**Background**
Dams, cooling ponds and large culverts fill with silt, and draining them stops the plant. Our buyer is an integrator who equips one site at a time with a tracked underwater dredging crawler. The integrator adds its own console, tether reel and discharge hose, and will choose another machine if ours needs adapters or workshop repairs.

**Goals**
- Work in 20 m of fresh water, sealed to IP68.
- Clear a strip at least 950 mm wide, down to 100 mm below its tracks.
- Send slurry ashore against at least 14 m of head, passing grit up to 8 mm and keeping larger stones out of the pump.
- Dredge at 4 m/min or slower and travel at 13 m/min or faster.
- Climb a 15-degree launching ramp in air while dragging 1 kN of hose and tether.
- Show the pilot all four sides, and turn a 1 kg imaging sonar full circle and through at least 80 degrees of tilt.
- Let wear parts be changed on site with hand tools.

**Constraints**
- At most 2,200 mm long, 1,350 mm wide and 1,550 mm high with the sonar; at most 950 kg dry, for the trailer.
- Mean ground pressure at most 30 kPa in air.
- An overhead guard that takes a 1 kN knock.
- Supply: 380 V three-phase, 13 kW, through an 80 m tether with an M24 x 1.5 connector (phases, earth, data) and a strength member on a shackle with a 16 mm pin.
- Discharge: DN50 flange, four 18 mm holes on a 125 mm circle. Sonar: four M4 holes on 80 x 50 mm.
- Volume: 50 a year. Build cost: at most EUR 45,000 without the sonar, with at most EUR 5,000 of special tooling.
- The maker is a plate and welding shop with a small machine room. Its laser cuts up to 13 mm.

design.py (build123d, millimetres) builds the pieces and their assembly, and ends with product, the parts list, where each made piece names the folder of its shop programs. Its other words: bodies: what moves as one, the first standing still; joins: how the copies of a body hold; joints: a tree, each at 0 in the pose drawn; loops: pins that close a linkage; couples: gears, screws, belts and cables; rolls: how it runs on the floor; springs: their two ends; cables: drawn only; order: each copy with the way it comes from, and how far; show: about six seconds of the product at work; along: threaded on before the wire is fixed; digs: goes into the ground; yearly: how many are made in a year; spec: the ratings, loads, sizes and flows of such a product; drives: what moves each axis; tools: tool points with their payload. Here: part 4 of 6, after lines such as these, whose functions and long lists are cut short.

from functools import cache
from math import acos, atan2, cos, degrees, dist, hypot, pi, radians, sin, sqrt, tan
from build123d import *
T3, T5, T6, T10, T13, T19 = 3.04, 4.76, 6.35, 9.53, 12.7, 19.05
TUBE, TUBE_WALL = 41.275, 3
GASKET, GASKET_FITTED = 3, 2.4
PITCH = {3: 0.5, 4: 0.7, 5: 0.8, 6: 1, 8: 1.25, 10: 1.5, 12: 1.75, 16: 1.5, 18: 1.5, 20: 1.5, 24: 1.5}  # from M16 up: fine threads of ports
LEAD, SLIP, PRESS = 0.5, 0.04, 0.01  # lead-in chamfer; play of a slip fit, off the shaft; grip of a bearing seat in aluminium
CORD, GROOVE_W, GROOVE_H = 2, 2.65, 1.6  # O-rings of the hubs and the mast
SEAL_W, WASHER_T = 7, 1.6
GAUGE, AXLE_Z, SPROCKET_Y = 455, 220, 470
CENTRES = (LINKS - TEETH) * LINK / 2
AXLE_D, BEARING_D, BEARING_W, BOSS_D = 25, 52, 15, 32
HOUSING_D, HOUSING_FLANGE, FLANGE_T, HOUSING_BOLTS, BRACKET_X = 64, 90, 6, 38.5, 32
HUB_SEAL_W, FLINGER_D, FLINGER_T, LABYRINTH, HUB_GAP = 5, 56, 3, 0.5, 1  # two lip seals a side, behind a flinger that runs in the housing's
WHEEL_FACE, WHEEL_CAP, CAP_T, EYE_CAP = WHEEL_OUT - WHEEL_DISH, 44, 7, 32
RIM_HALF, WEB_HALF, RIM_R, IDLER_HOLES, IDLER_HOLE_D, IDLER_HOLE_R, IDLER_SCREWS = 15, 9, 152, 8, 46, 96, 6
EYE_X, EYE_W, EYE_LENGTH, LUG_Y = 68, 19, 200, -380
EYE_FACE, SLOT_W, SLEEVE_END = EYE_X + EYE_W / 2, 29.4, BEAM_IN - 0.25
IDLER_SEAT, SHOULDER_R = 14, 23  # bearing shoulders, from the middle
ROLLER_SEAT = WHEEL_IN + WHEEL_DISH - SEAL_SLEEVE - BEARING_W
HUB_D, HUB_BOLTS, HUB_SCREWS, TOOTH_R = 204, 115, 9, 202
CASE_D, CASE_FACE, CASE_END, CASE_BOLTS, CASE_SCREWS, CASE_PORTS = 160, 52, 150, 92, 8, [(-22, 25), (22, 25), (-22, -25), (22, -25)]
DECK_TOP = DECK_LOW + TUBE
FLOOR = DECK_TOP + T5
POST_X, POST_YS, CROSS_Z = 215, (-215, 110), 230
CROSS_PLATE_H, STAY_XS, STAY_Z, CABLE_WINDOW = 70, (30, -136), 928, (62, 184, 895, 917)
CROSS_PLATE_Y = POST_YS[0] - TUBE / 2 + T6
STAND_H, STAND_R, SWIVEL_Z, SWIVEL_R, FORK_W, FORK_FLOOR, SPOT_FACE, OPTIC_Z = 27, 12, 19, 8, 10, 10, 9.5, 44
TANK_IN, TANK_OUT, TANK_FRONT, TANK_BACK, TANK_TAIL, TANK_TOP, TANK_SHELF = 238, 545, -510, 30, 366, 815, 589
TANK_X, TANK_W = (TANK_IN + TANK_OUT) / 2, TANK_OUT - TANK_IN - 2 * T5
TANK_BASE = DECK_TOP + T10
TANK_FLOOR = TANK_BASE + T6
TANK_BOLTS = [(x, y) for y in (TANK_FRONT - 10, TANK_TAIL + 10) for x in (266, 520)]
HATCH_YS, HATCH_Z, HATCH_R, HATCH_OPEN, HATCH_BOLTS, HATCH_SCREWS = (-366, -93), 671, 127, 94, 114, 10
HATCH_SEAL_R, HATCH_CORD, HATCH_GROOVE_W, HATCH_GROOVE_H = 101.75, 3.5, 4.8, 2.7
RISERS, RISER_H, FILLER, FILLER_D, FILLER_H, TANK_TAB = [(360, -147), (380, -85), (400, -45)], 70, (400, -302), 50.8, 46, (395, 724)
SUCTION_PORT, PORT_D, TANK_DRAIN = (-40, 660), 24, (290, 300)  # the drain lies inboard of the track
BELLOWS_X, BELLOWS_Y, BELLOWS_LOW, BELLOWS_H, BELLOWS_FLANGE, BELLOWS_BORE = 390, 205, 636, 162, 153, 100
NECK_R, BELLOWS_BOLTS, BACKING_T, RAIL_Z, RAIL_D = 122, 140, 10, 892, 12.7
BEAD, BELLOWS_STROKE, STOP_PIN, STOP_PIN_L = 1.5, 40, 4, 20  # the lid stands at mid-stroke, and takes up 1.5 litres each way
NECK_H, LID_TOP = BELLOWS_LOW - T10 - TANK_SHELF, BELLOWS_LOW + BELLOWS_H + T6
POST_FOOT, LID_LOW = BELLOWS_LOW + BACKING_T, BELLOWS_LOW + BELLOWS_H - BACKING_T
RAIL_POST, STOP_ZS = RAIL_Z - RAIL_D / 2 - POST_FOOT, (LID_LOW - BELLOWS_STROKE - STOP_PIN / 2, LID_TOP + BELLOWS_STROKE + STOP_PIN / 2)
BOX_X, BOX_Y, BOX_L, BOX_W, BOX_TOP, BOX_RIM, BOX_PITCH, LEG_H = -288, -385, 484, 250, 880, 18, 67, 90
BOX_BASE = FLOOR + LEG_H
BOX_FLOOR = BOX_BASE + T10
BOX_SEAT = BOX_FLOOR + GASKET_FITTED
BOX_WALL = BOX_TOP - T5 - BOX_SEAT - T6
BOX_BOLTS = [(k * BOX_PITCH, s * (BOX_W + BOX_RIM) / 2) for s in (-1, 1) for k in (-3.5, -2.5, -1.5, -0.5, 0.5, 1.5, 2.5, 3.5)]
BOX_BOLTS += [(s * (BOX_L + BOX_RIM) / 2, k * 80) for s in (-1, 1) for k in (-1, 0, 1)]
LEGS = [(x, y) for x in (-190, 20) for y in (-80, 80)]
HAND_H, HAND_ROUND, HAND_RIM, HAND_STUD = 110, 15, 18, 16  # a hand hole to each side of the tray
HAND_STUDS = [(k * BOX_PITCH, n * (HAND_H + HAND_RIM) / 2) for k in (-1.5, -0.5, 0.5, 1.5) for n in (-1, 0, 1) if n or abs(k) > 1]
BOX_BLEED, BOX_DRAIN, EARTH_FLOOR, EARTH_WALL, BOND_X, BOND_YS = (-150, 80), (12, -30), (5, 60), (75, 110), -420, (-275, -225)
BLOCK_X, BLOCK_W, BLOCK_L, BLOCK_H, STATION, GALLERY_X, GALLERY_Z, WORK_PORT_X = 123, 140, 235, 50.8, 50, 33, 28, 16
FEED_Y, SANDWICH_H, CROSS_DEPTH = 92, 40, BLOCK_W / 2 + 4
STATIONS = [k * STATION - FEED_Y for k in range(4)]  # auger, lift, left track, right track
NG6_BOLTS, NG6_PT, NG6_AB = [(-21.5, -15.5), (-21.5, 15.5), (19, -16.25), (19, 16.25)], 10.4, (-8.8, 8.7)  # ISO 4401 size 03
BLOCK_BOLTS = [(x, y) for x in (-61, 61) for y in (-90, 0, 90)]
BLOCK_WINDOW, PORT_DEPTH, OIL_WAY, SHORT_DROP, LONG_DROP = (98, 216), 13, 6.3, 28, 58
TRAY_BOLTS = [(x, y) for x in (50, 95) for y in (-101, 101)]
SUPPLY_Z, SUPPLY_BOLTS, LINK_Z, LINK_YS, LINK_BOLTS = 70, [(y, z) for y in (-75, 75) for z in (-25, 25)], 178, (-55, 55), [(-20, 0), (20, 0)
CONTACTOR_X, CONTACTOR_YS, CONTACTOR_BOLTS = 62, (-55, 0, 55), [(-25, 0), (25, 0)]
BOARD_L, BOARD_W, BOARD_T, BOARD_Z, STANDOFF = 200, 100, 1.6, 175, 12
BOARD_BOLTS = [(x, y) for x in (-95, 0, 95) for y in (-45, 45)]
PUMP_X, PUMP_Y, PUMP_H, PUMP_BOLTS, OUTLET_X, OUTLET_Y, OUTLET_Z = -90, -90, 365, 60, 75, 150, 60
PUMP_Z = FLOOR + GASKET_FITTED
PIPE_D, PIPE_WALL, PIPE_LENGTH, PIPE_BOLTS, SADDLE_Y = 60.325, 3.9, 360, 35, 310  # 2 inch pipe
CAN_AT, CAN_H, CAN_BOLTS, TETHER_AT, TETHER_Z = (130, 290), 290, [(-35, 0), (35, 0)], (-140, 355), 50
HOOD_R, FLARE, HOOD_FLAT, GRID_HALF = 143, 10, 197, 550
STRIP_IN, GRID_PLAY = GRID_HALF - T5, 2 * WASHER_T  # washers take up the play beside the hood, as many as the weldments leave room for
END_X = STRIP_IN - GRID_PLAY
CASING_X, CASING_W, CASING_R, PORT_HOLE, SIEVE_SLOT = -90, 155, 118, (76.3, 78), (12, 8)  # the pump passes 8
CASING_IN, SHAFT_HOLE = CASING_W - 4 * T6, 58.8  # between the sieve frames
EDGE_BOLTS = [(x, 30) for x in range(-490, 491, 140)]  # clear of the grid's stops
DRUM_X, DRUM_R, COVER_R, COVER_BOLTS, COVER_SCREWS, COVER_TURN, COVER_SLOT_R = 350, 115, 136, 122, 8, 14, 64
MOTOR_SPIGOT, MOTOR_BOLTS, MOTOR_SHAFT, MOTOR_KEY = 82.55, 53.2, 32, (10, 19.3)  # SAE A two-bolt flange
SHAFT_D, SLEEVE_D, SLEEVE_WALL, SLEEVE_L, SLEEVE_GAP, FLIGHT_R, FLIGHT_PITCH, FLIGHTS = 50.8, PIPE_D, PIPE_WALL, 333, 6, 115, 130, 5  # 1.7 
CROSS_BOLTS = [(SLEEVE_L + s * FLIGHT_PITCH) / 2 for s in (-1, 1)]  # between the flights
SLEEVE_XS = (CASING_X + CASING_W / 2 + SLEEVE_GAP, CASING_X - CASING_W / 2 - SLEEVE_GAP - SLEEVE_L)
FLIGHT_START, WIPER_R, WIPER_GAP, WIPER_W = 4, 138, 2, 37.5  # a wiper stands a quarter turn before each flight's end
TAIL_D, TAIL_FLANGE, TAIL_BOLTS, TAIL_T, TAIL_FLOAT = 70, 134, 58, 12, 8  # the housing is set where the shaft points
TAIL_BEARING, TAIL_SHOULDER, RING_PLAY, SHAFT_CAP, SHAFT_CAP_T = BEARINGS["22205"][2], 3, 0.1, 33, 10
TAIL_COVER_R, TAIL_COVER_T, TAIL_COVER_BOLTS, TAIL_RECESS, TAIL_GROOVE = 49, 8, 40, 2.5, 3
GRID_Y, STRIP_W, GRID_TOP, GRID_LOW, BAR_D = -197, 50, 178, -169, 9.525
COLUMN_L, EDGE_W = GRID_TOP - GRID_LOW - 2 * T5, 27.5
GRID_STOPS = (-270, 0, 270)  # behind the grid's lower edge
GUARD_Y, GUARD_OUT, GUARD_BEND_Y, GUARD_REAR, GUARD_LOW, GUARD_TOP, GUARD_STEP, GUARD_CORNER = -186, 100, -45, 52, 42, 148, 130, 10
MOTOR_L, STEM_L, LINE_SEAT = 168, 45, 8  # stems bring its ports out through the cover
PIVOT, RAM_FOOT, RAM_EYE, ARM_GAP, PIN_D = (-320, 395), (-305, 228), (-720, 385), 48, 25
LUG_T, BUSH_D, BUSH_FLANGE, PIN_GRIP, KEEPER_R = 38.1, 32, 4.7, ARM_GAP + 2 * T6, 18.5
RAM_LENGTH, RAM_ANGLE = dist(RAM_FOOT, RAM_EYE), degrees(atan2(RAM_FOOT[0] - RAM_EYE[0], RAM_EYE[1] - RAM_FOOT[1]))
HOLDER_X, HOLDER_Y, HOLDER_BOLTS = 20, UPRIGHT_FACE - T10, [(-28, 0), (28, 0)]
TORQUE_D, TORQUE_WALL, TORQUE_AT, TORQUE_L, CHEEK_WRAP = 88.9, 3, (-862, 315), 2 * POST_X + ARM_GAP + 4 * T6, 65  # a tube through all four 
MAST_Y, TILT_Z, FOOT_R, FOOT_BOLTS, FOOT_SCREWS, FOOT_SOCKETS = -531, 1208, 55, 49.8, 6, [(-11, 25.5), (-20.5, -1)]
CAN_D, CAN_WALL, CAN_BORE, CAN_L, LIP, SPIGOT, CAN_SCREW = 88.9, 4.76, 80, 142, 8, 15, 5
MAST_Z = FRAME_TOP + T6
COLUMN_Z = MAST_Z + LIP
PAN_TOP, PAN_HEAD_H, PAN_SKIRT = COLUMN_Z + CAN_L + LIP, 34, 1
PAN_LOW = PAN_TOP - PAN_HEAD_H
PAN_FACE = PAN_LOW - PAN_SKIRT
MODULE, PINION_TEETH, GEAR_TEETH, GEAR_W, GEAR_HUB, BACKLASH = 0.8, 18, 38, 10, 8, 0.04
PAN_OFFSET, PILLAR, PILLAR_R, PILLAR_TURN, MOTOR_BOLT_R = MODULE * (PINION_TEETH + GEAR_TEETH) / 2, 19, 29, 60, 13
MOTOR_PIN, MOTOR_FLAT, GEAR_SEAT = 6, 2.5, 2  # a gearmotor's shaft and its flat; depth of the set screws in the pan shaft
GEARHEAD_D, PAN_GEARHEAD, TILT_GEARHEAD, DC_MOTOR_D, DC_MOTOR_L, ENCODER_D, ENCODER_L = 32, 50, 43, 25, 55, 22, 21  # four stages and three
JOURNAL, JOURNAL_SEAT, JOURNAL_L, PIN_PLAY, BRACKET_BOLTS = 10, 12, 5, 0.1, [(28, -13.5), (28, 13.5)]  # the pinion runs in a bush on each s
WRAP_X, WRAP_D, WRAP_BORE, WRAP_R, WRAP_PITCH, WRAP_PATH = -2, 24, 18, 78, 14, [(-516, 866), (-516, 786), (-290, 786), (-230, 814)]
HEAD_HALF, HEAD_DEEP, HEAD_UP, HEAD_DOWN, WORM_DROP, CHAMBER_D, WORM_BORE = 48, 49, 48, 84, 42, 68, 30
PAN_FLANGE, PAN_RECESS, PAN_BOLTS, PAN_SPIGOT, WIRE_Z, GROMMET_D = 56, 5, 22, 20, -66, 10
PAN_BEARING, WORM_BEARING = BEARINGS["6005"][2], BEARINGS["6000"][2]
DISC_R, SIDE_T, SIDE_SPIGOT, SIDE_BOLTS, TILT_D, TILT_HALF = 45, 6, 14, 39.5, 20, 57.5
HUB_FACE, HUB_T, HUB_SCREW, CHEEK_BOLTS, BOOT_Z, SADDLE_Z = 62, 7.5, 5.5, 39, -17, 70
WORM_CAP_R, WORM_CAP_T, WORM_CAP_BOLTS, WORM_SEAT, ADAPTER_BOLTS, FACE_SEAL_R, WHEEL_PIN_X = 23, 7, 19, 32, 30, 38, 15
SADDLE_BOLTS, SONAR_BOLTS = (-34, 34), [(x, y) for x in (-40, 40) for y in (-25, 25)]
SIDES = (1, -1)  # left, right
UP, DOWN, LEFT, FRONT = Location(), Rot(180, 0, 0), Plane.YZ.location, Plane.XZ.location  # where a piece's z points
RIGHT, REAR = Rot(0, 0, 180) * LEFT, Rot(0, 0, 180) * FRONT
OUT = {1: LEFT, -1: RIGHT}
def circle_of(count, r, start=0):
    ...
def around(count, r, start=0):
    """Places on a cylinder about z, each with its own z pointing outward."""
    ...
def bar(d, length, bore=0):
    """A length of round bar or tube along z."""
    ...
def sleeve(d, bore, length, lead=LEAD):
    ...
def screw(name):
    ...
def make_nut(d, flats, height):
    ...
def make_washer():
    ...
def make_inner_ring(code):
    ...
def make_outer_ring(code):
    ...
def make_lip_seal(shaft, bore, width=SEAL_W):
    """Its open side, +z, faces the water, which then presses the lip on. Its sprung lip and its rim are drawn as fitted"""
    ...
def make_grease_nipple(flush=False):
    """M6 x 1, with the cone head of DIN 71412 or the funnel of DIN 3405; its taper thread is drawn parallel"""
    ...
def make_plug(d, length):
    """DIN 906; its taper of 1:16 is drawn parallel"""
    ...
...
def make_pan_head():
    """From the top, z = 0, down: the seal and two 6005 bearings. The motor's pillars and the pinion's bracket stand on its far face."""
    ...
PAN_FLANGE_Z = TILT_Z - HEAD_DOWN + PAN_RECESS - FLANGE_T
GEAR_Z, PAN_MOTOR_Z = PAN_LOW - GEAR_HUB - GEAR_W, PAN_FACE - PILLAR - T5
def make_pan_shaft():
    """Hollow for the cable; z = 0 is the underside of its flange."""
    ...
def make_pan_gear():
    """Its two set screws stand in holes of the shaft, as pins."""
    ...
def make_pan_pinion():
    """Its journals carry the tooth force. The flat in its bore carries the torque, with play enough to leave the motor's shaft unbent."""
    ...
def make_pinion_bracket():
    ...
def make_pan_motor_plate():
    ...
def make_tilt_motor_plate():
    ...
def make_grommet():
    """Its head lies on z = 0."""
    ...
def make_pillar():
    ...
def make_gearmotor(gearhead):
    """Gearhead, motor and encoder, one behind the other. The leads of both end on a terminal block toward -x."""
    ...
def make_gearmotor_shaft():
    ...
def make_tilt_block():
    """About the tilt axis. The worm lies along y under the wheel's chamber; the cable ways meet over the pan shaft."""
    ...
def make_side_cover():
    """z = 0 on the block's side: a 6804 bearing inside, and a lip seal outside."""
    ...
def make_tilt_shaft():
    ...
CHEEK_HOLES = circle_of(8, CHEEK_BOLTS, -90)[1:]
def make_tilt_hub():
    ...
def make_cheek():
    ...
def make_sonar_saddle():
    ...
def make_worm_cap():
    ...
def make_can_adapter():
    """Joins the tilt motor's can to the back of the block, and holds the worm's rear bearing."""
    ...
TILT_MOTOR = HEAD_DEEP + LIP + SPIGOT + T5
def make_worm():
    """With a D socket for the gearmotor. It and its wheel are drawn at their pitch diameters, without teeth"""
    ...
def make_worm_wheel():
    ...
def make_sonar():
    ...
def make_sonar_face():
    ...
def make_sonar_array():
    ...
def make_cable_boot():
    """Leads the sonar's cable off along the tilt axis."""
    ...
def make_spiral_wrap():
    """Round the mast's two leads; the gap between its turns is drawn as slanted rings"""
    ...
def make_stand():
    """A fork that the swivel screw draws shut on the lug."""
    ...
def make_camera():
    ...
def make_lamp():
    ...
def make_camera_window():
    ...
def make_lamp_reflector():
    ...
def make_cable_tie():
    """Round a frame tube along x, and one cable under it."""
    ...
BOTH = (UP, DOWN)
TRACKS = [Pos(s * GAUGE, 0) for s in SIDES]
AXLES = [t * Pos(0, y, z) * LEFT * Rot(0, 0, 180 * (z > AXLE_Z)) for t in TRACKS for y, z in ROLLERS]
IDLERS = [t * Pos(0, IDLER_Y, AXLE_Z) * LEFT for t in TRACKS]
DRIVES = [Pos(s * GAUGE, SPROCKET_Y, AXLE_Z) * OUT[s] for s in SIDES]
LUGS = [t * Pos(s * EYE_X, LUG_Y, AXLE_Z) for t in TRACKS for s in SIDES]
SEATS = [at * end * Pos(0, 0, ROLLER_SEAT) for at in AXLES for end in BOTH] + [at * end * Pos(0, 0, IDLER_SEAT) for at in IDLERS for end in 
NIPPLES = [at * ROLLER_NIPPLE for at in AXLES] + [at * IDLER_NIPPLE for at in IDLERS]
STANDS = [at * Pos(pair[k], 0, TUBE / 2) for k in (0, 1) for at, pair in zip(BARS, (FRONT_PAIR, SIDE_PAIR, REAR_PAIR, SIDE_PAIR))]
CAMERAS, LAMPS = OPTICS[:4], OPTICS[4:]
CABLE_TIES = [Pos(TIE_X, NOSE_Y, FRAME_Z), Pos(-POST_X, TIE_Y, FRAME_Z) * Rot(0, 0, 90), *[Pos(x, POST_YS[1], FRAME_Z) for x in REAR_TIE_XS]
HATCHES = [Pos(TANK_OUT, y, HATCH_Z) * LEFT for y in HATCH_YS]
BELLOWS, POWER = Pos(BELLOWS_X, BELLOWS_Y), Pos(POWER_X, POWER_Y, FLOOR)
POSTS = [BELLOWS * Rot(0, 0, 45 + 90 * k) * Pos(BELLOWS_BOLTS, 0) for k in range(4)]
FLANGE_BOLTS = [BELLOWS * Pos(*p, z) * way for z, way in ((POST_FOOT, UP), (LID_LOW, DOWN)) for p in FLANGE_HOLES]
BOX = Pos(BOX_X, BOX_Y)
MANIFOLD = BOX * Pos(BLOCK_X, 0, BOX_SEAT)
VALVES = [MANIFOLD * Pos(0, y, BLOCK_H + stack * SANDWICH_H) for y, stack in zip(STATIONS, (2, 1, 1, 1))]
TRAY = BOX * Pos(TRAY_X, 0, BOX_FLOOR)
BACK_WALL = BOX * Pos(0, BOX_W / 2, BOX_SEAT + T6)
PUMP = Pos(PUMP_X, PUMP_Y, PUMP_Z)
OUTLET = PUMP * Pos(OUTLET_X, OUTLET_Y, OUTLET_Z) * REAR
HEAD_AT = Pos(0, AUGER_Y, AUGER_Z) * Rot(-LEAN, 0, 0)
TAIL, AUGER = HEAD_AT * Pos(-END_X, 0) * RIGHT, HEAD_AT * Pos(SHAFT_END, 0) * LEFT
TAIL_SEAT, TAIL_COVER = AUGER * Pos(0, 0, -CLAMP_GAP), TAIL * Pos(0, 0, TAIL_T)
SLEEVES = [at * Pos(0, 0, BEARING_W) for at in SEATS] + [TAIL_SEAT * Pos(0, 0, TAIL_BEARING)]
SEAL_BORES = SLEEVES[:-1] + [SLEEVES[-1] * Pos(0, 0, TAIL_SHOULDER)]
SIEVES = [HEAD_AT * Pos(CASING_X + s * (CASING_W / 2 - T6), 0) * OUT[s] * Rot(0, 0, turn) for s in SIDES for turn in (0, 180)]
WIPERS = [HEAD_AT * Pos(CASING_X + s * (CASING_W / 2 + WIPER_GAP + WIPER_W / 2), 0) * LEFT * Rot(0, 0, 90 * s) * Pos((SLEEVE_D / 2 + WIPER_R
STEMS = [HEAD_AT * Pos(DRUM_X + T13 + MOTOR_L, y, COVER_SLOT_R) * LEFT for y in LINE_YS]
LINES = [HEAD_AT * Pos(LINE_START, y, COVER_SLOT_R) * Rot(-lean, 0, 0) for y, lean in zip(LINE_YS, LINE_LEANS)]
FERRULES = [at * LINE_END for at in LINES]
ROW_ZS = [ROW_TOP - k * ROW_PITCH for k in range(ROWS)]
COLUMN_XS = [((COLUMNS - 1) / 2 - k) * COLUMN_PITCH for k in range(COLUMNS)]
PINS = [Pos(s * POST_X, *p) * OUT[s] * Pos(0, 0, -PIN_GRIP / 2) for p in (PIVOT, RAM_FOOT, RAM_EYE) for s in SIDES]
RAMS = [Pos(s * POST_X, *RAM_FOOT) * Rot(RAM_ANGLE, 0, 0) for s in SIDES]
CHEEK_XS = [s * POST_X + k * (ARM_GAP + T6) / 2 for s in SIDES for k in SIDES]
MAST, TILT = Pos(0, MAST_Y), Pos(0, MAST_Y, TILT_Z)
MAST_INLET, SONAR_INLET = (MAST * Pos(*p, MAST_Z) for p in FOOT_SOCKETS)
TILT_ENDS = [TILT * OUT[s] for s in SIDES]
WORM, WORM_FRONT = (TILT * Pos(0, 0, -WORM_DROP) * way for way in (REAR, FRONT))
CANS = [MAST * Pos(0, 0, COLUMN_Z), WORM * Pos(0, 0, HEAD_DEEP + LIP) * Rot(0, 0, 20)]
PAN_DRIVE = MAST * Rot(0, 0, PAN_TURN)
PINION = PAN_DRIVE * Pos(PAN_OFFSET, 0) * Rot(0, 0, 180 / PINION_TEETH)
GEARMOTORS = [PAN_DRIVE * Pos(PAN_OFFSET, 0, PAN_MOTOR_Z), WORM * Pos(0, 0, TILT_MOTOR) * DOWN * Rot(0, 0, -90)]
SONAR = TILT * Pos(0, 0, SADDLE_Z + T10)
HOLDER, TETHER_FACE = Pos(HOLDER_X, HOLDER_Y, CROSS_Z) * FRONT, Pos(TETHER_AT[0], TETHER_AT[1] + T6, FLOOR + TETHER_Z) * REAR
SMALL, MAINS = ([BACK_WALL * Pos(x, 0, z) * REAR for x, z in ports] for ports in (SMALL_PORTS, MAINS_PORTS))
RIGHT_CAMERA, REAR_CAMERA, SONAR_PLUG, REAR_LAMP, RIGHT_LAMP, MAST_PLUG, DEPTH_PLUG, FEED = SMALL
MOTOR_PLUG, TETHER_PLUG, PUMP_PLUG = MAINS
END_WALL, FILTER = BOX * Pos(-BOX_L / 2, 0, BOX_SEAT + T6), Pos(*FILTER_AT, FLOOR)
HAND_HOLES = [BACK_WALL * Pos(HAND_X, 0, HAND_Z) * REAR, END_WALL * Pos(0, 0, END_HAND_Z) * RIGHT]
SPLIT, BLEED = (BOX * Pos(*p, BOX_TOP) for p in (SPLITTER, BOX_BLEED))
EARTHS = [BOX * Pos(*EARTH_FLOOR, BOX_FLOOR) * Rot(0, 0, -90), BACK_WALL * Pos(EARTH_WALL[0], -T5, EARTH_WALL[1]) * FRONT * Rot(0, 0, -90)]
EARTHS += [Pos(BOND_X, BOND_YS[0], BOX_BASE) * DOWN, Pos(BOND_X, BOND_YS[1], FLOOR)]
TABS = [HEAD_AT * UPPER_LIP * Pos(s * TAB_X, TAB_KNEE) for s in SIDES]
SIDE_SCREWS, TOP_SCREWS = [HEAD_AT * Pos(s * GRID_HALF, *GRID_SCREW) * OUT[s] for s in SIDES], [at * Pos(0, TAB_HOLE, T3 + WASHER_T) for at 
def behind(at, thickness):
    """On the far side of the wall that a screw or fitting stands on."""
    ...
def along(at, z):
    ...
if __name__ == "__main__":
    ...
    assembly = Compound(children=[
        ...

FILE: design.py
        *[at * Pos(*p, BRACKET_X + FLANGE_T) * screw("Housing screw") for at in AXLES for p in circle_of(3, HOUSING_BOLTS, -90)],  # Housing screw
        *[at * make_inner_ring("6205") for at in SEATS],  # Inner ring 6205
        *[at * make_outer_ring("6205") for at in SEATS],  # Outer ring 6205
        *[along(at, GROOVE_W / 2) * make_o_ring(AXLE_D) for at in SLEEVES],  # Axle seal
        *[along(at, LABYRINTH + k * HUB_SEAL_W) * make_lip_seal(BOSS_D, BEARING_D, HUB_SEAL_W) for at in SEAL_BORES for k in (0, 1)],  # Wheel seal
        *[at * make_seal_sleeve() for at in SLEEVES[:-1]],  # Seal sleeve
        *[at * make_grease_nipple() for at in NIPPLES],  # Grease nipple
        *[along(at, -ROLLER_SEAT) * make_roller_spacer() for at in AXLES],  # Roller spacer
        *[at * make_roller_axle() for at in AXLES],  # Roller axle
        *[at * end * make_roller_wheel() for at in AXLES for end in BOTH],  # Roller wheel
        *[along(at * end, WHEEL_FACE) * make_wheel_cap() for at in AXLES for end in BOTH],  # Wheel cap
        *[along(at * end, WHEEL_FACE + CAP_T) * screw("Axle screw") for at in AXLES for end in BOTH],  # Axle screw
        *[at * make_idler() for at in IDLERS],  # Idler
        *[at * make_idler_hub() for at in IDLERS],  # Idler hub
        *[at * Pos(*p, IDLER_FLANGE_TOP) * screw("Idler screw") for at in IDLERS for p in circle_of(IDLER_SCREWS, HOUSING_BOLTS, -90)],  # Idler screw
        *[along(at, -IDLER_SEAT) * make_idler_spacer() for at in IDLERS],  # Idler spacer
        *[along(at * end, SLEEVE_END) * make_slot_collar() for at in IDLERS for end in BOTH],  # Slot collar
        *[at * make_idler_axle() for at in IDLERS],  # Idler axle
        *[along(at, s * EYE_X) * make_eye_bolt() for at in IDLERS for s in SIDES],  # Eye bolt
        *[along(at * end, EYE_FACE) * make_pin_cap() for at in IDLERS for end in BOTH],  # Pin cap
        *[along(at * end, EYE_FACE + CAP_T) * screw("Axle screw") for at in IDLERS for end in BOTH],  # Axle screw
        *[along(at * FRONT, T10 / 2) * Rot(0, 0, 30) * make_nut(16, 24, 14.8) for at in LUGS],  # Tension nut
        *[along(at * REAR, T10 / 2) * Rot(0, 0, 30) * make_nut(16, 24, 8) for at in LUGS],  # Lock nut
        *[at * make_drive_case() for at in DRIVES],  # Drive case
        *[at * make_drive_hub() for at in DRIVES],  # Drive hub
        *[at * Pos(*p, -CASE_FACE - T13) * DOWN * screw("Drive screw") for at in DRIVES for p in circle_of(CASE_SCREWS, CASE_BOLTS)],  # Drive screw
        *[at * make_sprocket() for at in DRIVES],  # Sprocket
        *[at * Pos(*p, T19 / 2) * screw("Sprocket screw") for at in DRIVES for p in circle_of(HUB_SCREWS, HUB_BOLTS)],  # Sprocket screw
        *[t * Pos(0, SPROCKET_Y - CENTRES / 2, AXLE_Z) * LEFT * make_track() for t in TRACKS],  # Track

        along(PUMP, -(GASKET + GASKET_FITTED) / 2) * make_pump_gasket(),  # Pump gasket-1
        PUMP * make_slurry_pump(),  # Slurry pump-1
        PUMP * make_impeller(),  # Impeller-1
        Pos(0, CROSS_PLATE_Y, PUMP_Z + PUMP_H) * make_pump_stay(),  # Pump stay-1
        *[Pos(x, CROSS_PLATE_Y - T6, STAY_Z) * FRONT * screw("Stay screw") for x in STAY_XS],  # Stay screw
        *[Pos(x, CROSS_PLATE_Y + T5, STAY_Z) * REAR * make_nut(10, 16, 11.4) for x in STAY_XS],  # Stay nut
        along(OUTLET, (GASKET_FITTED - GASKET) / 2) * make_outlet_gasket(),  # Outlet gasket-1
        along(OUTLET, GASKET_FITTED) * make_outlet_flange(),  # Outlet flange-1
        along(OUTLET, GASKET_FITTED + T10) * make_discharge_pipe(),  # Discharge pipe-1
        along(OUTLET, GASKET_FITTED + T10 + PIPE_LENGTH) * make_discharge_flange(),  # Discharge flange-1
        along(OUTLET, SADDLE_Y - PUMP_Y - OUTLET_Y) * make_pipe_saddle(),  # Pipe saddle-1
        *[OUTLET * Pos(*p, GASKET_FITTED + T10) * screw("Pipe screw") for p in PIPE_HOLES],  # Pipe screw
        POWER * make_power_unit(),  # Power unit-1
        Pos(*CAN_AT, FLOOR) * make_compensator(),  # Compensator-1
        FILTER * make_pressure_filter(),  # Pressure filter-1
        *[Pos(*p, DECK_TOP) * DOWN * screw("Deck screw") for p in DECK_BOLTS],  # Deck screw
        *[Pos(*p, DECK_TOP) * DOWN * screw("Pump screw") for p in HEAVY_BOLTS],  # Pump screw
        along(PUMP, PUMP_H + T5) * screw("Pump screw"),  # Pump screw-9
        TETHER_FACE * make_socket(PORT_D, 41, 60),  # Tether socket-1
        behind(TETHER_FACE, T6) * make_tether_shell(),  # Tether shell-1
        *[at * bar(6, 12) for at in EARTHS],  # Earth stud
        *[at * make_earth_tag() for at in EARTHS],  # Earth tag
        *[along(at, 1) * make_nut(6, 10, 7) for at in EARTHS],  # Earth nut

        Pos(0, 0, TANK_BASE) * make_tank_base(),  # Tank base-1
        Pos(TANK_OUT - T5, 0) * LEFT * make_tank_outer_wall(),  # Tank outer wall-1
        Pos(TANK_IN, 0) * LEFT * make_tank_inner_wall(),  # Tank inner wall-1
        Pos(TANK_X, TANK_FRONT, (TANK_TOP - T5 + TANK_FLOOR) / 2) * REAR * make_tank_front(),  # Tank front-1
        Pos(TANK_X, TANK_BACK, (TANK_TOP + TANK_SHELF) / 2 - T5) * FRONT * make_tank_back(),  # Tank back-1
        Pos(TANK_X, TANK_TAIL, (TANK_SHELF - T5 + TANK_FLOOR) / 2) * FRONT * make_tank_tail(),  # Tank tail-1
        Pos(0, 0, TANK_TOP - T5) * make_tank_top(),  # Tank top-1
        Pos(0, 0, TANK_SHELF - T5) * make_tank_shelf(),  # Tank shelf-1
        Pos(TANK_TAB[0], TANK_FRONT, TANK_TAB[1]) * make_tank_tab(),  # Tank tab-1
        Pos(*TANK_DRAIN, TANK_FLOOR - 10) * DOWN * make_plug(18, 10),  # Tank plug-1
        *[at * make_hatch_ring() for at in HATCHES],  # Hatch ring
        *[along(at, T13 + HATCH_GROOVE_H / 2) * make_o_ring(2 * HATCH_SEAL_R - HATCH_CORD, HATCH_CORD) for at in HATCHES],  # Hatch seal
        *[along(at, T13) * make_hatch() for at in HATCHES],  # Hatch
        *[at * Pos(*p, T13 + T10) * screw("Hatch screw") for at in HATCHES for p in circle_of(HATCH_SCREWS, HATCH_BOLTS, 90)],  # Hatch screw
        *[Pos(*p, TANK_FLOOR) * make_washer() for p in TANK_BOLTS],  # Tank washer
        *[Pos(*p, TANK_FLOOR + WASHER_T) * screw("Tank screw") for p in TANK_BOLTS],  # Tank screw
        *[Pos(*p, TANK_TOP) * make_nipple(length=RISER_H) for p in RISERS],  # Return nipple
        *[behind(Pos(*p, TANK_TOP), T5) * make_nut(18, 27, 9) for p in RISERS],  # Nipple nut
        Pos(*FILLER, TANK_TOP) * make_filler_neck(),  # Filler neck-1
        Pos(*FILLER, TANK_TOP + FILLER_H) * make_filler_cap(),  # Filler cap-1
        Pos(TANK_IN, *SUCTION_PORT) * RIGHT * make_nipple(PORT_D, 34, 36, 18, 18),  # Suction nipple-1
        Pos(TANK_IN + T5, *SUCTION_PORT) * LEFT * make_strainer(),  # Strainer-1
        along(BELLOWS, TANK_SHELF) * make_neck(),  # Neck-1
        along(BELLOWS, BELLOWS_LOW - T10) * make_neck_flange(),  # Neck flange-1
        along(BELLOWS, BELLOWS_LOW) * make_bellows(),  # Bellows-1
        along(BELLOWS, BELLOWS_LOW) * make_lower_backing(),  # Lower backing-1
        along(BELLOWS, LID_LOW) * make_upper_backing(),  # Upper backing-1
        along(BELLOWS, LID_TOP - T6) * make_bellows_lid(),  # Bellows lid-1
        along(BELLOWS, LID_TOP - T6 + 8) * make_plug(8, 8),  # Bleed plug-1
        *[at * screw("Bellows bolt") for at in FLANGE_BOLTS + [along(post, BELLOWS_LOW - T10) * DOWN for post in POSTS]],  # Bellows bolt
        *[behind(at, BACKING_T + t) * make_nut(8, 13, 6.8) for at, t in zip(FLANGE_BOLTS, [T10] * 8 + [T6] * 8)],  # Bellows nut
        *[along(at, POST_FOOT) * make_rail_post() for at in POSTS],  # Rail post
        *[at * Pos(0, STOP_PIN_L / 2, z) * FRONT * bar(STOP_PIN, STOP_PIN_L) for z in STOP_ZS for at in POSTS],  # Stop pin
        along(BELLOWS, RAIL_Z) * make_rail(),  # Rail-1

        along(BOX, BOX_BASE) * make_box_base(),  # Box base-1
        *[BOX * Pos(*p, FLOOR) * make_box_leg() for p in LEGS],  # Box leg
        along(BOX, BOX_FLOOR + (GASKET_FITTED - GASKET) / 2) * make_box_gasket(),  # Box gasket-1
        along(BOX, BOX_SEAT) * make_box_flange(),  # Box flange-1
        BOX * Pos(0, -BOX_W / 2, BOX_SEAT + T6 + BOX_WALL / 2) * REAR * make_box_front(),  # Box front-1
        BACK_WALL * FRONT * make_box_back(),  # Box back-1
        BOX * Pos(BOX_L / 2, 0, BOX_SEAT + T6 + BOX_WALL / 2) * RIGHT * make_box_end(),  # Box end-1
        END_WALL * LEFT * make_box_outer_end(),  # Box outer end-1
        along(BOX, BOX_TOP - T5) * make_box_top(),  # Box top-1
        *[BOX * Pos(*p, BOX_SEAT + T6) * screw("Box screw") for p in BOX_BOLTS],  # Box screw
        *[at * connector("Network socket") for at in (RIGHT_CAMERA, REAR_CAMERA, SONAR_PLUG, SONAR_INLET * DOWN)],  # Network socket
        *[at * connector("Lamp socket") for at in (REAR_LAMP, RIGHT_LAMP)],  # Lamp socket
        *[at * connector("Mast socket") for at in (MAST_PLUG, MAST_INLET * DOWN)],  # Mast socket
        MOTOR_PLUG * connector("Motor socket"),  # Motor socket-1
        TETHER_PLUG * connector("Inlet socket"),  # Inlet socket-1
        PUMP_PLUG * connector("Pump socket"),  # Pump socket-1
        DEPTH_PLUG * make_socket(16, 22, 24),  # Depth sensor-1
        FEED * make_nipple(16, 22, 28, 6, 13),  # Feed nipple-1
        SPLIT * make_splitter(),  # Splitter-1
        BLEED * make_socket(16, 22, 18),  # Bleed valve-1
        *[behind(at, T5) * make_nut(16, 24, 8) for at in (*SMALL, SPLIT, BLEED)],  # Socket nut
        *[behind(at, T5) * make_nut(PORT_D, 36, 12) for at in MAINS],  # Port nut
        *[at * Pos(*p) * bar(6, HAND_STUD) for at in HAND_HOLES for p in HAND_STUDS],  # Hand hole stud
        *[along(at, (GASKET_FITTED - GASKET) / 2) * make_hand_hole_gasket() for at in HAND_HOLES],  # Hand hole gasket
        *[along(at, GASKET_FITTED) * make_hand_hole_cover() for at in HAND_HOLES],  # Hand hole cover
        *[at * Pos(*p, GASKET_FITTED + T5) * make_nut(6, 10, 5.2) for at in HAND_HOLES for p in HAND_STUDS],  # Hand hole nut
        along(MANIFOLD, -(GASKET + GASKET_FITTED) / 2) * make_manifold_gasket(),  # Manifold gasket-1
        MANIFOLD * make_manifold(),  # Manifold-1
        *[MANIFOLD * Pos(*p, BOX_BASE - BOX_SEAT) * DOWN * screw("Manifold screw") for p in BLOCK_BOLTS],  # Manifold screw
        *[along(MANIFOLD * at, 1.2) * make_plug(12, 10) for at in GALLERY_ENDS],  # Gallery plug
        *[MANIFOLD * at * make_plug(8, 8) for at in CROSS_WAYS],  # Cross plug
        BOX * Pos(*BOX_DRAIN, BOX_BASE) * DOWN * make_plug(8, 8),  # Drain plug-1
        MANIFOLD * GAUGE_WAY * make_socket(8, 17, 36),  # Pressure sensor-1

        *[MANIFOLD * Pos(0, y, BLOCK_H) * make_sandwich_valve() for y in STATIONS],  # Sandwich valve
        along(VALVES[0], -SANDWICH_H) * make_sandwich_valve(),  # Jam valve-1
        VALVES[0] * make_valve(),  # Auger valve-1
        *[at * make_valve() for at in VALVES[1:]],  # Valve
        MANIFOLD * RELIEF_WAY * make_relief_valve(),  # Relief valve-1
        *[VALVES[0] * Pos(*p, 22) * screw("Stack screw") for p in NG6_BOLTS],  # Stack screw
        *[at * Pos(*p, 22) * screw("Valve screw") for at in VALVES[1:] for p in NG6_BOLTS],  # Valve screw
        *[MANIFOLD * Pos(*p) * make_banjo(SHORT_DROP) for p in WORK_PORTS[:5]],  # Short banjo
        *[MANIFOLD * Pos(*p) * make_banjo(LONG_DROP) for p in WORK_PORTS[5:]],  # Long banjo
        TRAY * make_tray(),  # Tray-1
        *[TRAY * Pos(*p, T3) * screw("Tray screw") for p in TRAY_BOLTS],  # Tray screw
        TRAY * Pos(0, 0, SUPPLY_Z) * RIGHT * unit(210, 113, 50, SUPPLY_BOLTS),  # Supply-1
        TRAY * Pos(0, LINK_YS[0], LINK_Z) * RIGHT * unit(95, 80, 30, LINK_BOLTS),  # Modem-1
        TRAY * Pos(0, LINK_YS[1], LINK_Z) * RIGHT * unit(95, 80, 30, LINK_BOLTS),  # Network switch-1
        *[TRAY * Pos(CONTACTOR_X, y, T3) * unit(72, 45, 82, CONTACTOR_BOLTS) for y in CONTACTOR_YS[:2]],  # Contactor
        TRAY * Pos(CONTACTOR_X, CONTACTOR_YS[2], T3) * unit(62, 45, 30, CONTACTOR_BOLTS),  # Lamp relay-1
        *[TRAY * at * screw("Unit screw") for at in UNIT_SCREWS],  # Unit screw
        *[TRAY * Pos(0, y, BOARD_Z + z) * LEFT * bar(4.2, STANDOFF, 3) for y, z in BOARD_BOLTS],  # Standoff
        TRAY * Pos(STANDOFF, 0, BOARD_Z) * LEFT * make_controller_board(),  # Controller board-1
        *[TRAY * Pos(STANDOFF + BOARD_T, y, BOARD_Z + z) * LEFT * screw("Board screw") for y, z in BOARD_BOLTS],  # Board screw

        HEAD_AT * make_hood(),  # Hood-1
        HEAD_AT * Pos(END_X - T6 / 2, 0) * LEFT * make_motor_end(),  # Motor end-1
        HEAD_AT * Pos(T6 / 2 - END_X, 0) * LEFT * make_tail_end(),  # Tail end-1
        HEAD_AT * Pos(DRUM_X + T13, 0) * LEFT * make_drum(),  # Drum-1
        HEAD_AT * Pos(DRUM_X, 0) * LEFT * make_drum_end(),  # Drum end-1
        HEAD_AT * Pos(END_X, 0) * LEFT * make_cover_ring(),  # Cover ring-1
        HEAD_AT * Pos(CASING_X, 0) * make_casing_band(),  # Casing band-1
        *[HEAD_AT * Pos(CASING_X + s * (CASING_IN + T6) / 2, 0) * LEFT * make_sieve_frame() for s in SIDES],  # Sieve frame
        *[at * make_sieve() for at in SIEVES],  # Sieve
        *[at * Pos(*p, T6) * screw("Sieve screw") for at in SIEVES for p in SIEVE_HOLES],  # Sieve screw
        HEAD_AT * Pos(CASING_X, 0, CASING_R + STAY_H / 2) * REAR * make_casing_stay(),  # Casing stay-1
        HEAD_AT * LOWER_LIP * make_lip_bar(),  # Lip bar-1
        HEAD_AT * LOWER_LIP * Pos(0, 0, -T3) * make_cutting_edge(),  # Cutting edge-1
        *[HEAD_AT * LOWER_LIP * Pos(*p, -T3 - T10) * DOWN * screw("Edge screw") for p in EDGE_BOLTS],  # Edge screw
        *[HEAD_AT * Pos(x, 0) * LEFT * make_grid_stop() for x in GRID_STOPS],  # Grid stop
        *[Pos(x, 0) * LEFT * make_arm_cheek() for x in CHEEK_XS],  # Arm cheek
        *[Pos(s * POST_X, PIVOT[0] - 170, PIVOT[1] + 26) * make_arm_web() for s in SIDES],  # Arm web
        Pos(-TORQUE_L / 2, *TORQUE_AT) * LEFT * make_torque_tube(),  # Torque tube-1
        *[Pos(s * (TORQUE_L + T3) / 2, *TORQUE_AT) * LEFT * make_tube_cap() for s in SIDES],  # Tube cap
        *[HEAD_AT * Pos(x, 0) * LEFT * make_auger_sleeve() for x in SLEEVE_XS],  # Auger sleeve
        *[HEAD_AT * Pos(SLEEVE_XS[0] + FLIGHT_START + k * FLIGHT_PITCH / 2, 0) * LEFT * Rot(0, 0, 180 * k) * make_left_flight() for k in range(FLIGHTS)],  # Left flight
        *[HEAD_AT * Pos(SLEEVE_XS[1] + FLIGHT_START + k * FLIGHT_PITCH / 2, 0) * LEFT * Rot(0, 0, 180 * k) * make_right_flight() for k in range(FLIGHTS)],  # Right flight
        *[at * make_wiper() for at in WIPERS],  # Wiper
        AUGER * make_auger_shaft(),  # Auger shaft-1
        SLEEVES[-1] * make_tail_sleeve(),  # Tail sleeve-1
        TAIL_SEAT * make_inner_ring("22205"),  # Inner ring 22205-1
        TAIL_SEAT * make_outer_ring("22205"),  # Outer ring 22205-1
        TAIL_SEAT * DOWN * make_shaft_cap(),  # Shaft cap-1
        along(TAIL_SEAT * DOWN, SHAFT_CAP_T) * screw("Shaft screw"),  # Shaft screw-1
        *[HEAD_AT * Pos(x + z, -SLEEVE_D / 2) * FRONT * screw("Cross bolt") for x in SLEEVE_XS for z in CROSS_BOLTS],  # Cross bolt
        *[HEAD_AT * Pos(x + z, SLEEVE_D / 2) * REAR * make_nut(10, 16, 11.4) for x in SLEEVE_XS for z in CROSS_BOLTS],  # Cross nut
        TAIL * make_tail_housing(),  # Tail housing-1
        *[TAIL * Pos(*p, TAIL_T) * screw("Tail screw") for p in circle_of(4, TAIL_BOLTS, 45)],  # Tail screw
        *[behind(TAIL * Pos(*p), T6) * make_nut(6, 10, 7) for p in circle_of(4, TAIL_BOLTS, 45)],  # Tail nut
        TAIL_COVER * make_tail_cover(),  # Tail cover-1
        along(TAIL_COVER, -TAIL_GROOVE - GROOVE_W / 2) * make_o_ring(BEARING_D - 2 * CORD),  # Tail cover seal-1
        *[TAIL_COVER * Pos(*p, TAIL_COVER_T) * screw("Tail cover screw") for p in circle_of(4, TAIL_COVER_BOLTS)],  # Tail cover screw
        along(TAIL_COVER, TAIL_COVER_T) * make_grease_nipple(flush=True),  # Tail nipple-1
        HEAD_AT * Pos(DRUM_X + T13, 0) * LEFT * make_auger_motor(),  # Auger motor-1
        HEAD_AT * Pos(DRUM_X + T13, 0) * LEFT * make_motor_shaft(),  # Motor shaft-1
        *[HEAD_AT * Pos(DRUM_X + T13 + 13, s * MOTOR_BOLTS) * LEFT * screw("Motor screw") for s in SIDES],  # Motor screw
        HEAD_AT * Pos(END_X + T13, 0) * LEFT * make_end_cover(),  # End cover-1
        *[HEAD_AT * Pos(END_X + T13 + T6, *p) * LEFT * screw("Cover screw") for p in circle_of(COVER_SCREWS, COVER_BOLTS, COVER_TURN)],  # Cover screw
        *[at * make_port_stem() for at in STEMS],  # Port stem
        *[along(at, STEM_L) * make_union_nut() for at in STEMS],  # Union nut
        *[at * make_motor_line() for at in LINES],  # Motor line
        *[at * make_ferrule() for at in FERRULES],  # Ferrule
        *[HEAD_AT * Pos(s * (GRID_HALF - T5 / 2), 0) * LEFT * make_grid_strip() for s in SIDES],  # Grid strip
        *[HEAD_AT * Pos(0, GRID_Y + EDGE_W / 2, z) * make_grid_edge() for z in (GRID_LOW, GRID_TOP - T5)],  # Grid edge
        *[at * make_grid_tab() for at in TABS],  # Grid tab
        *[HEAD_AT * Pos(-STRIP_IN, GRID_Y + BAR_D / 2, z) * LEFT * make_grid_row() for z in ROW_ZS],  # Grid row
        *[HEAD_AT * Pos(x, GRID_Y + 1.5 * BAR_D, GRID_LOW + T5) * make_grid_column() for x in COLUMN_XS],  # Grid column
        *[HEAD_AT * Pos(x, GRID_Y, z) * FRONT * make_spike() for k, z in enumerate(ROW_ZS) for x in COLUMN_XS[k % 2::2]],  # Spike
        HEAD_AT * Pos(GRID_HALF + GUARD_OUT, GUARD_BEND_Y, GUARD_LOW) * make_hose_guard(),  # Hose guard-1
        HEAD_AT * Pos(GRID_HALF, 0, GUARD_TOP) * make_guard_roof(),  # Guard roof-1
        HEAD_AT * Pos(GRID_HALF + GUARD_OUT / 2 + 8, (GUARD_REAR - GUARD_CORNER + GUARD_BEND_Y) / 2, GUARD_LOW - T5) * make_guard_floor(),  # Guard floor-1
        *[at * screw("Grid screw") for at in SIDE_SCREWS + TOP_SCREWS],  # Grid screw
        *[behind(at, depth) * make_washer() for screws, depth in ((SIDE_SCREWS, T5), (SIDE_SCREWS, T5 + WASHER_T), (TOP_SCREWS, 0)) for at in screws],  # Grid washer
        *[behind(at, depth) * make_nut(8, 14, 6.5) for screws, depth in ((SIDE_SCREWS, T5 + GRID_PLAY + T6), (TOP_SCREWS, WASHER_T + T3 + T5)) for at in screws],  # Weld nut

        *[Pos(s * POST_X + k * LUG_T / 2, *PIVOT) * OUT[k] * make_pivot_bush() for s in SIDES for k in SIDES],  # Pivot bush
        *[at * make_lift_pin() for at in PINS],  # Lift pin
        *[at * Pos(0, KEEPER_R, PIN_GRIP + 6) * screw("Keeper screw") for at in PINS],  # Keeper screw
        *[at * make_ram_barrel() for at in RAMS],  # Ram barrel
        *[along(at, RAM_LENGTH) * make_ram_rod() for at in RAMS],  # Ram rod
        HOLDER * make_holding_valve(),  # Holding valve-1
        *[HOLDER * Pos(*p, 44) * screw("Holder screw") for p in HOLDER_BOLTS],  # Holder screw

        along(MAST, MAST_Z) * make_mast_foot(),  # Mast foot-1
        *[MAST * Pos(*p, COLUMN_Z) * screw("Foot screw") for p in circle_of(FOOT_SCREWS, FOOT_BOLTS)],  # Foot screw
        Pos(WRAP_X, 0) * make_spiral_wrap(),  # Spiral wrap-1
        *[at * make_drive_can() for at in CANS],  # Drive can
        *[can * at * screw("Can screw") for can in CANS for z in (CAN_SCREW, CAN_L - CAN_SCREW) for at in can_screws(z)],  # Can screw
        *[along(can, z) * make_o_ring(CAN_BORE - 2 * CORD) for can in CANS for z in (SPIGOT_SEAL + GROOVE_W / 2, CAN_L - SPIGOT_SEAL - GROOVE_W / 2)],  # Can seal
        along(CANS[1], CAN_L + LIP) * DOWN * make_can_cap(),  # Can cap-1
        along(MAST, PAN_TOP) * DOWN * make_pan_head(),  # Pan head-1
        *[along(MAST, z) * make_inner_ring("6005") for z in (PAN_TOP - LIP - PAN_BEARING, PAN_LOW)],  # Inner ring 6005
        *[along(MAST, z) * make_outer_ring("6005") for z in (PAN_TOP - LIP - PAN_BEARING, PAN_LOW)],  # Outer ring 6005
        along(MAST, PAN_TOP - SEAL_W - 0.4) * make_lip_seal(28, 47),  # Pan seal-1
        along(MAST, PAN_FLANGE_Z) * make_pan_shaft(),  # Pan shaft-1
        along(MAST, PAN_FLANGE_Z + FLANGE_T + 2.5 + GROOVE_W / 2) * make_o_ring(PAN_SPIGOT - 2 * CORD),  # Pan shaft seal-1
        *[MAST * Pos(*p, PAN_FLANGE_Z) * DOWN * screw("Mast screw") for p in circle_of(4, PAN_BOLTS, 45)],  # Mast screw
        along(MAST, GEAR_Z) * make_pan_gear(),  # Pan gear-1
        along(PINION, GEAR_Z) * make_pan_pinion(),  # Pan pinion-1
        *[along(MAST, GEAR_Z + GEAR_W + GEAR_HUB / 2) * at * screw("Gear screw") for at in around(2, (PAN_SPIGOT - SLIP) / 2 - GEAR_SEAT + 6, 90)],  # Gear screw
        along(PAN_DRIVE, PAN_FACE) * DOWN * make_pinion_bracket(),  # Pinion bracket-1
        *[PAN_DRIVE * Pos(*p, PAN_FACE - T5) * DOWN * screw("Bracket screw") for p in BRACKET_BOLTS],  # Bracket screw
        *[along(PINION, z) * sleeve(JOURNAL_SEAT, JOURNAL, JOURNAL_L, 0.2) for z in (PAN_FACE - JOURNAL_L, PAN_MOTOR_Z)],  # Pinion bush
        *[PAN_DRIVE * Pos(*p, PAN_FACE - PILLAR) * make_pillar() for p in circle_of(3, PILLAR_R, PILLAR_TURN)],  # Pillar
        along(PAN_DRIVE, PAN_MOTOR_Z) * make_pan_motor_plate(),  # Pan motor plate-1
        *[PAN_DRIVE * Pos(*p, PAN_MOTOR_Z) * DOWN * screw("Pillar screw") for p in circle_of(3, PILLAR_R, PILLAR_TURN)],  # Pillar screw
        GEARMOTORS[0] * make_gearmotor(PAN_GEARHEAD),  # Pan gearmotor-1
        GEARMOTORS[0] * Rot(0, 0, 180 / PINION_TEETH) * make_gearmotor_shaft(),  # Pan motor shaft-1
        GEARMOTORS[1] * make_gearmotor(TILT_GEARHEAD),  # Tilt gearmotor-1
        GEARMOTORS[1] * Rot(0, 0, 90) * make_gearmotor_shaft(),  # Tilt motor shaft-1
        *[at * Pos(*p, T5) * screw("Gearmotor screw") for at in GEARMOTORS for p in circle_of(4, MOTOR_BOLT_R, 45)],  # Gearmotor screw
        TILT * make_tilt_block(),  # Tilt block-1
        TILT * Pos(-HEAD_HALF, 0, WIRE_Z) * RIGHT * make_socket(10, 14, 22),  # Sonar socket-1
        TILT * LEFT * make_tilt_shaft(),  # Tilt shaft-1
        TILT * LEFT * make_worm_wheel(),  # Worm wheel-1
        TILT * Pos(WHEEL_PIN_X, -18) * REAR * bar(5, 36),  # Wheel pin-1
        *[along(at, HEAD_HALF) * make_side_cover() for at in TILT_ENDS],  # Side cover
        *[along(at, HEAD_HALF - 5 - GROOVE_W / 2) * make_o_ring(CHAMBER_D - 2 * CORD) for at in TILT_ENDS],  # Side seal
        *[along(at, HEAD_HALF - SIDE_SPIGOT) * make_inner_ring("6804") for at in TILT_ENDS],  # Inner ring 6804
        *[along(at, HEAD_HALF - SIDE_SPIGOT) * make_outer_ring("6804") for at in TILT_ENDS],  # Outer ring 6804
        *[along(at, HEAD_HALF + SIDE_T - SEAL_W) * make_lip_seal(TILT_D, 30) for at in TILT_ENDS],  # Tilt seal
        *[at * Pos(*p, HEAD_HALF + SIDE_T) * screw("Mast screw") for at in TILT_ENDS for p in circle_of(4, SIDE_BOLTS, 45)],  # Mast screw
        *[along(at, HUB_FACE - HUB_T) * make_tilt_hub() for at in TILT_ENDS],  # Tilt hub
        *[at * Pos(*p, HUB_FACE) * screw("Mast screw") for at in TILT_ENDS for p in circle_of(2, HUB_SCREW, 90)],  # Mast screw
        *[along(at, HUB_FACE) * make_cheek() for at in TILT_ENDS],  # Cheek
        *[at * Pos(*p, HUB_FACE + T6) * screw("Cheek screw") for at in TILT_ENDS for p in CHEEK_HOLES],  # Cheek screw
        along(TILT, SADDLE_Z) * make_sonar_saddle(),  # Sonar saddle-1
        *[at * Pos(y, SADDLE_Z + T10 / 2, HUB_FACE + T6) * screw("Mast screw") for at in TILT_ENDS for y in SADDLE_BOLTS],  # Mast screw
        *[TILT * Pos(*p, SADDLE_Z) * DOWN * screw("Mast screw") for p in SONAR_BOLTS],  # Mast screw
        SONAR * make_sonar(),  # Sonar-1
        SONAR * make_sonar_face(),  # Sonar face-1
        SONAR * make_sonar_array(),  # Sonar array-1
        along(TILT_ENDS[1], HUB_FACE) * make_cable_boot(),  # Cable boot-1
        TILT_ENDS[1] * Pos(0, BOOT_Z - 10, HUB_FACE + 14) * screw("Boot screw"),  # Boot screw-1
        WORM * make_worm(),  # Worm-1
        *[along(at, WORM_SEAT) * make_inner_ring("6000") for at in (WORM_FRONT, WORM)],  # Inner ring 6000
        *[along(at, WORM_SEAT) * make_outer_ring("6000") for at in (WORM_FRONT, WORM)],  # Outer ring 6000
        along(WORM_FRONT, HEAD_DEEP) * make_worm_cap(),  # Worm cap-1
        along(WORM_FRONT, HEAD_DEEP - 3 - GROOVE_W / 2) * make_o_ring(WORM_BORE - 2 * CORD),  # Worm cap seal-1
        *[WORM_FRONT * Pos(*p, HEAD_DEEP + WORM_CAP_T) * screw("Worm cap screw") for p in circle_of(4, WORM_CAP_BOLTS, 45)],  # Worm cap screw
        along(WORM, HEAD_DEEP - GROOVE_H / 2) * make_o_ring(2 * FACE_SEAL_R - CORD),  # Adapter seal-1
        along(WORM, HEAD_DEEP) * make_can_adapter(),  # Can adapter-1
        along(WORM, TILT_MOTOR) * Rot(0, 180, 0) * make_tilt_motor_plate(),  # Tilt motor plate-1
        along(MAST, PAN_MOTOR_Z) * make_grommet(),  # Grommet-1
        WORM * Pos(0, WIRE_Z + WORM_DROP, TILT_MOTOR) * DOWN * make_grommet(),  # Grommet-2
        *[WORM * Pos(*p, TILT_MOTOR) * screw("Adapter screw") for p in circle_of(4, ADAPTER_BOLTS, 45)],  # Adapter screw

        *[at * make_stand() for at in STANDS],  # Stand
        *[along(at, -TUBE_WALL) * DOWN * screw("Stand screw") for at in STANDS],  # Stand screw
        *[at * Pos(SPOT_FACE, 0, SWIVEL_Z) * LEFT * screw("Swivel screw") for at in STANDS],  # Swivel screw
        *[at * make_camera() for at in CAMERAS],  # Camera
        *[at * make_camera_window() for at in CAMERAS],  # Camera window
        *[at * make_lamp() for at in LAMPS],  # Lamp
        *[at * make_lamp_reflector() for at in LAMPS],  # Lamp reflector
        *[at * make_cable_tie() for at in CABLE_TIES],  # Cable tie
    ])


# ---------------------------------------------------------------- the product
STAINLESS, SHAFT_STEEL, ALUMINIUM, SHEET_ALUMINIUM, NITRILE = "stainless steel 304", "stainless steel 420", "aluminium 6061-T6", "aluminium 5052-H32", "rubber NBR"
YELLOW, BLACK, BRIGHT, RUBBER = "#e2a400 paint", "#1c1c20 paint", "stainless steel", "black rubber"
X, Y, Z, NX, NY, NZ = [1, 0, 0], [0, 1, 0], [0, 0, 1], [-1, 0, 0], [0, -1, 0], [0, 0, -1]


def spot(at, x=0, y=0, z=0):
    return [round(v, 3) for v in (at * Pos(x, y, z)).position]


def way(at, x=0, y=0, z=1):
    return [round(v, 5) for v in (at * Pos(x, y, z)).position - at.position]


def c(name, *numbers):
    """Names of copies; a pair stands for a run of numbers."""
    return [f"{name}-{k}" for n in numbers for k in (range(n[0], n[1] + 1) if isinstance(n, tuple) else [n])]


def one(*names):
    return [f"{name}-1" for name in names]


def made(material, finish, names):
    return {name: {"folder": name.lower().replace(" ", "_"), "material": material, "finish": finish} for name in names.split(", ")}


def bought(what, finish=BRIGHT, material=STAINLESS, grams=None, threads=()):
    return {"bought": what, "finish": finish, "material": material} | ({"grams": grams} if grams else {}) | ({"threads": list(threads)} if threads else {})


def threads(d, depth, places, male=False, pitch=None):
    return [{"male": male, "d": d, "pitch": pitch or PITCH[d], "from": spot(at), "to": spot(at, z=-depth)} for at in places]


def underside(points, z=0):
    return [Pos(*p, z) * DOWN for p in points]


def join(kind, firsts, seconds):
    """Each of the firsts to each of the seconds."""
    return [[a, b, kind] for a in firsts for b in seconds]


def pairs(kind, firsts, seconds):
    return [[a, b, kind] for a, b in zip(firsts, seconds, strict=True)]


def put(copies, direction=None, travel=60):
    return [{"put": copies} | ({"from": direction, "travel": travel} if direction else {})]


def each(copies, direction, travel=60):
    return [step for copy in copies for step in put([copy], direction, travel)]


def led(copies, *path):
    return [{"put": copies, "path": list(path)}]


def each_led(copies, *path):
    return [step for copy in copies for step in led([copy], *path)]


def times(direction, length):
    return [round(v * length, 3) for v in direction]

def group(name, steps, direction=None, travel=60, path=None):
    return [{"group": name, "steps": steps}] + (led(["@" + name], *path) if path else put(["@" + name], direction, travel))


def bearing(code, *numbers):
    return c(f"Inner ring {code}", *numbers) + c(f"Outer ring {code}", *numbers)


def seals(*seats):
    """The inner and the outer lip seal of each bearing seat."""
    return c("Wheel seal", *[(2 * n - 1, 2 * n) for n in seats])


def hinge(name, on, at, axis, **more):
    return {"name": name, "type": "hinge", "on": on, "moves": name, "at": at, "axis": axis} | more


MOUTH, BEHIND, ABOVE, BELOW = way(HEAD_AT, 0, -1, 0), way(HEAD_AT, 0, 1, 0), way(HEAD_AT), way(HEAD_AT, z=-1)
HANDS = ("left", "right")
TRAVEL_DRIVE, SLURRY_PUMP = "hydraulic travel motor 80 cm3 with 5:1 planetary gearbox, counterbalance valve and spring-applied disc brake", "submersible slurry pump with motor 380 V 3 kW, 2 inch, 15.7 m head"
POWER_UNIT, ORBITAL = "submersible power unit: oil-filled motor 380 V 7.5 kW 1450 r/min, pressure-compensated pump 18 cm3, 140 bar", "hydraulic orbital motor 315 cm3, SAE A flange, keyed shaft 32"
RAM, WORM_SET, EXPANSION = "hydraulic cylinder 40/25 x 107 with bushed eyes", "worm reducer set 40:1, module 1.5", "rubber bellows DN200, free length 122, with backing flanges"
PAN_MOTOR, TILT_MOTOR_NAME = (f"DC motor 25 mm 24 V 20 W with 32 mm planetary gearhead {ratio}:1 and multi-turn absolute encoder (SSI on RS-422, 5 to 30 V)" for ratio in (531, 51))
SONAR_UNIT, CAMERA_UNIT, LAMP_UNIT = "multibeam imaging sonar 24 V 25 W", "underwater network camera 2 MP 24 V 4 W", "underwater LED lamp 24 V 50 W"
PAINTED_SCREWS = {"Hatch screw": YELLOW, "Cover screw": YELLOW, "Grid screw": YELLOW, "Stay screw": BLACK}
GEARMOTOR_THREADS = threads(3, 7, [Pos(*p) for p in circle_of(4, MOTOR_BOLT_R, 45)])

PIECES = {
    **made(STAINLESS, YELLOW, "Beam side, Beam web, Bulkhead, Beam end, Gusset, Roller bracket, Carrier bracket, Tension lug, Idler, Idler hub"),
    **made(STAINLESS, YELLOW, "Cross member, Valve pad, Upright, Upright cap, Pivot lug, Ram lug, Deck end, Deck side, Deck cross, Deck brace, Deck plate, Tank sill, Tank pad, Middle pad, Tether plate, Tether eye"),
    **made(STAINLESS, YELLOW, "Post, Front bar, Rear bar, Side bar, Front corner, Rear corner, Spine, Rib, Tie, Cross plate, Bridge top, Bridge leg, Mast plate"),
    **made(STAINLESS, YELLOW, "Hose spigot, Pump stay, Outlet flange, Discharge pipe, Discharge flange, Pipe saddle"),
    **made(STAINLESS, YELLOW, "Tank base, Tank outer wall, Tank inner wall, Tank front, Tank back, Tank tail, Tank top, Tank shelf, Tank tab, Filler neck, Hatch ring, Hatch, Neck, Neck flange, Bellows lid, Rail"),
    **made(STAINLESS, YELLOW, "Box base, Box leg, Box flange, Box front, Box back, Box end, Box outer end, Box top, Hand hole cover"),
    **made(STAINLESS, YELLOW, "Hood, Motor end, Tail end, Drum, Drum end, Cover ring, Casing band, Sieve frame, Sieve, Lip bar, Casing stay, Grid stop, Arm cheek, Arm web, Torque tube, Tube cap, Auger sleeve, Left flight, Right flight, Wiper, End cover"),
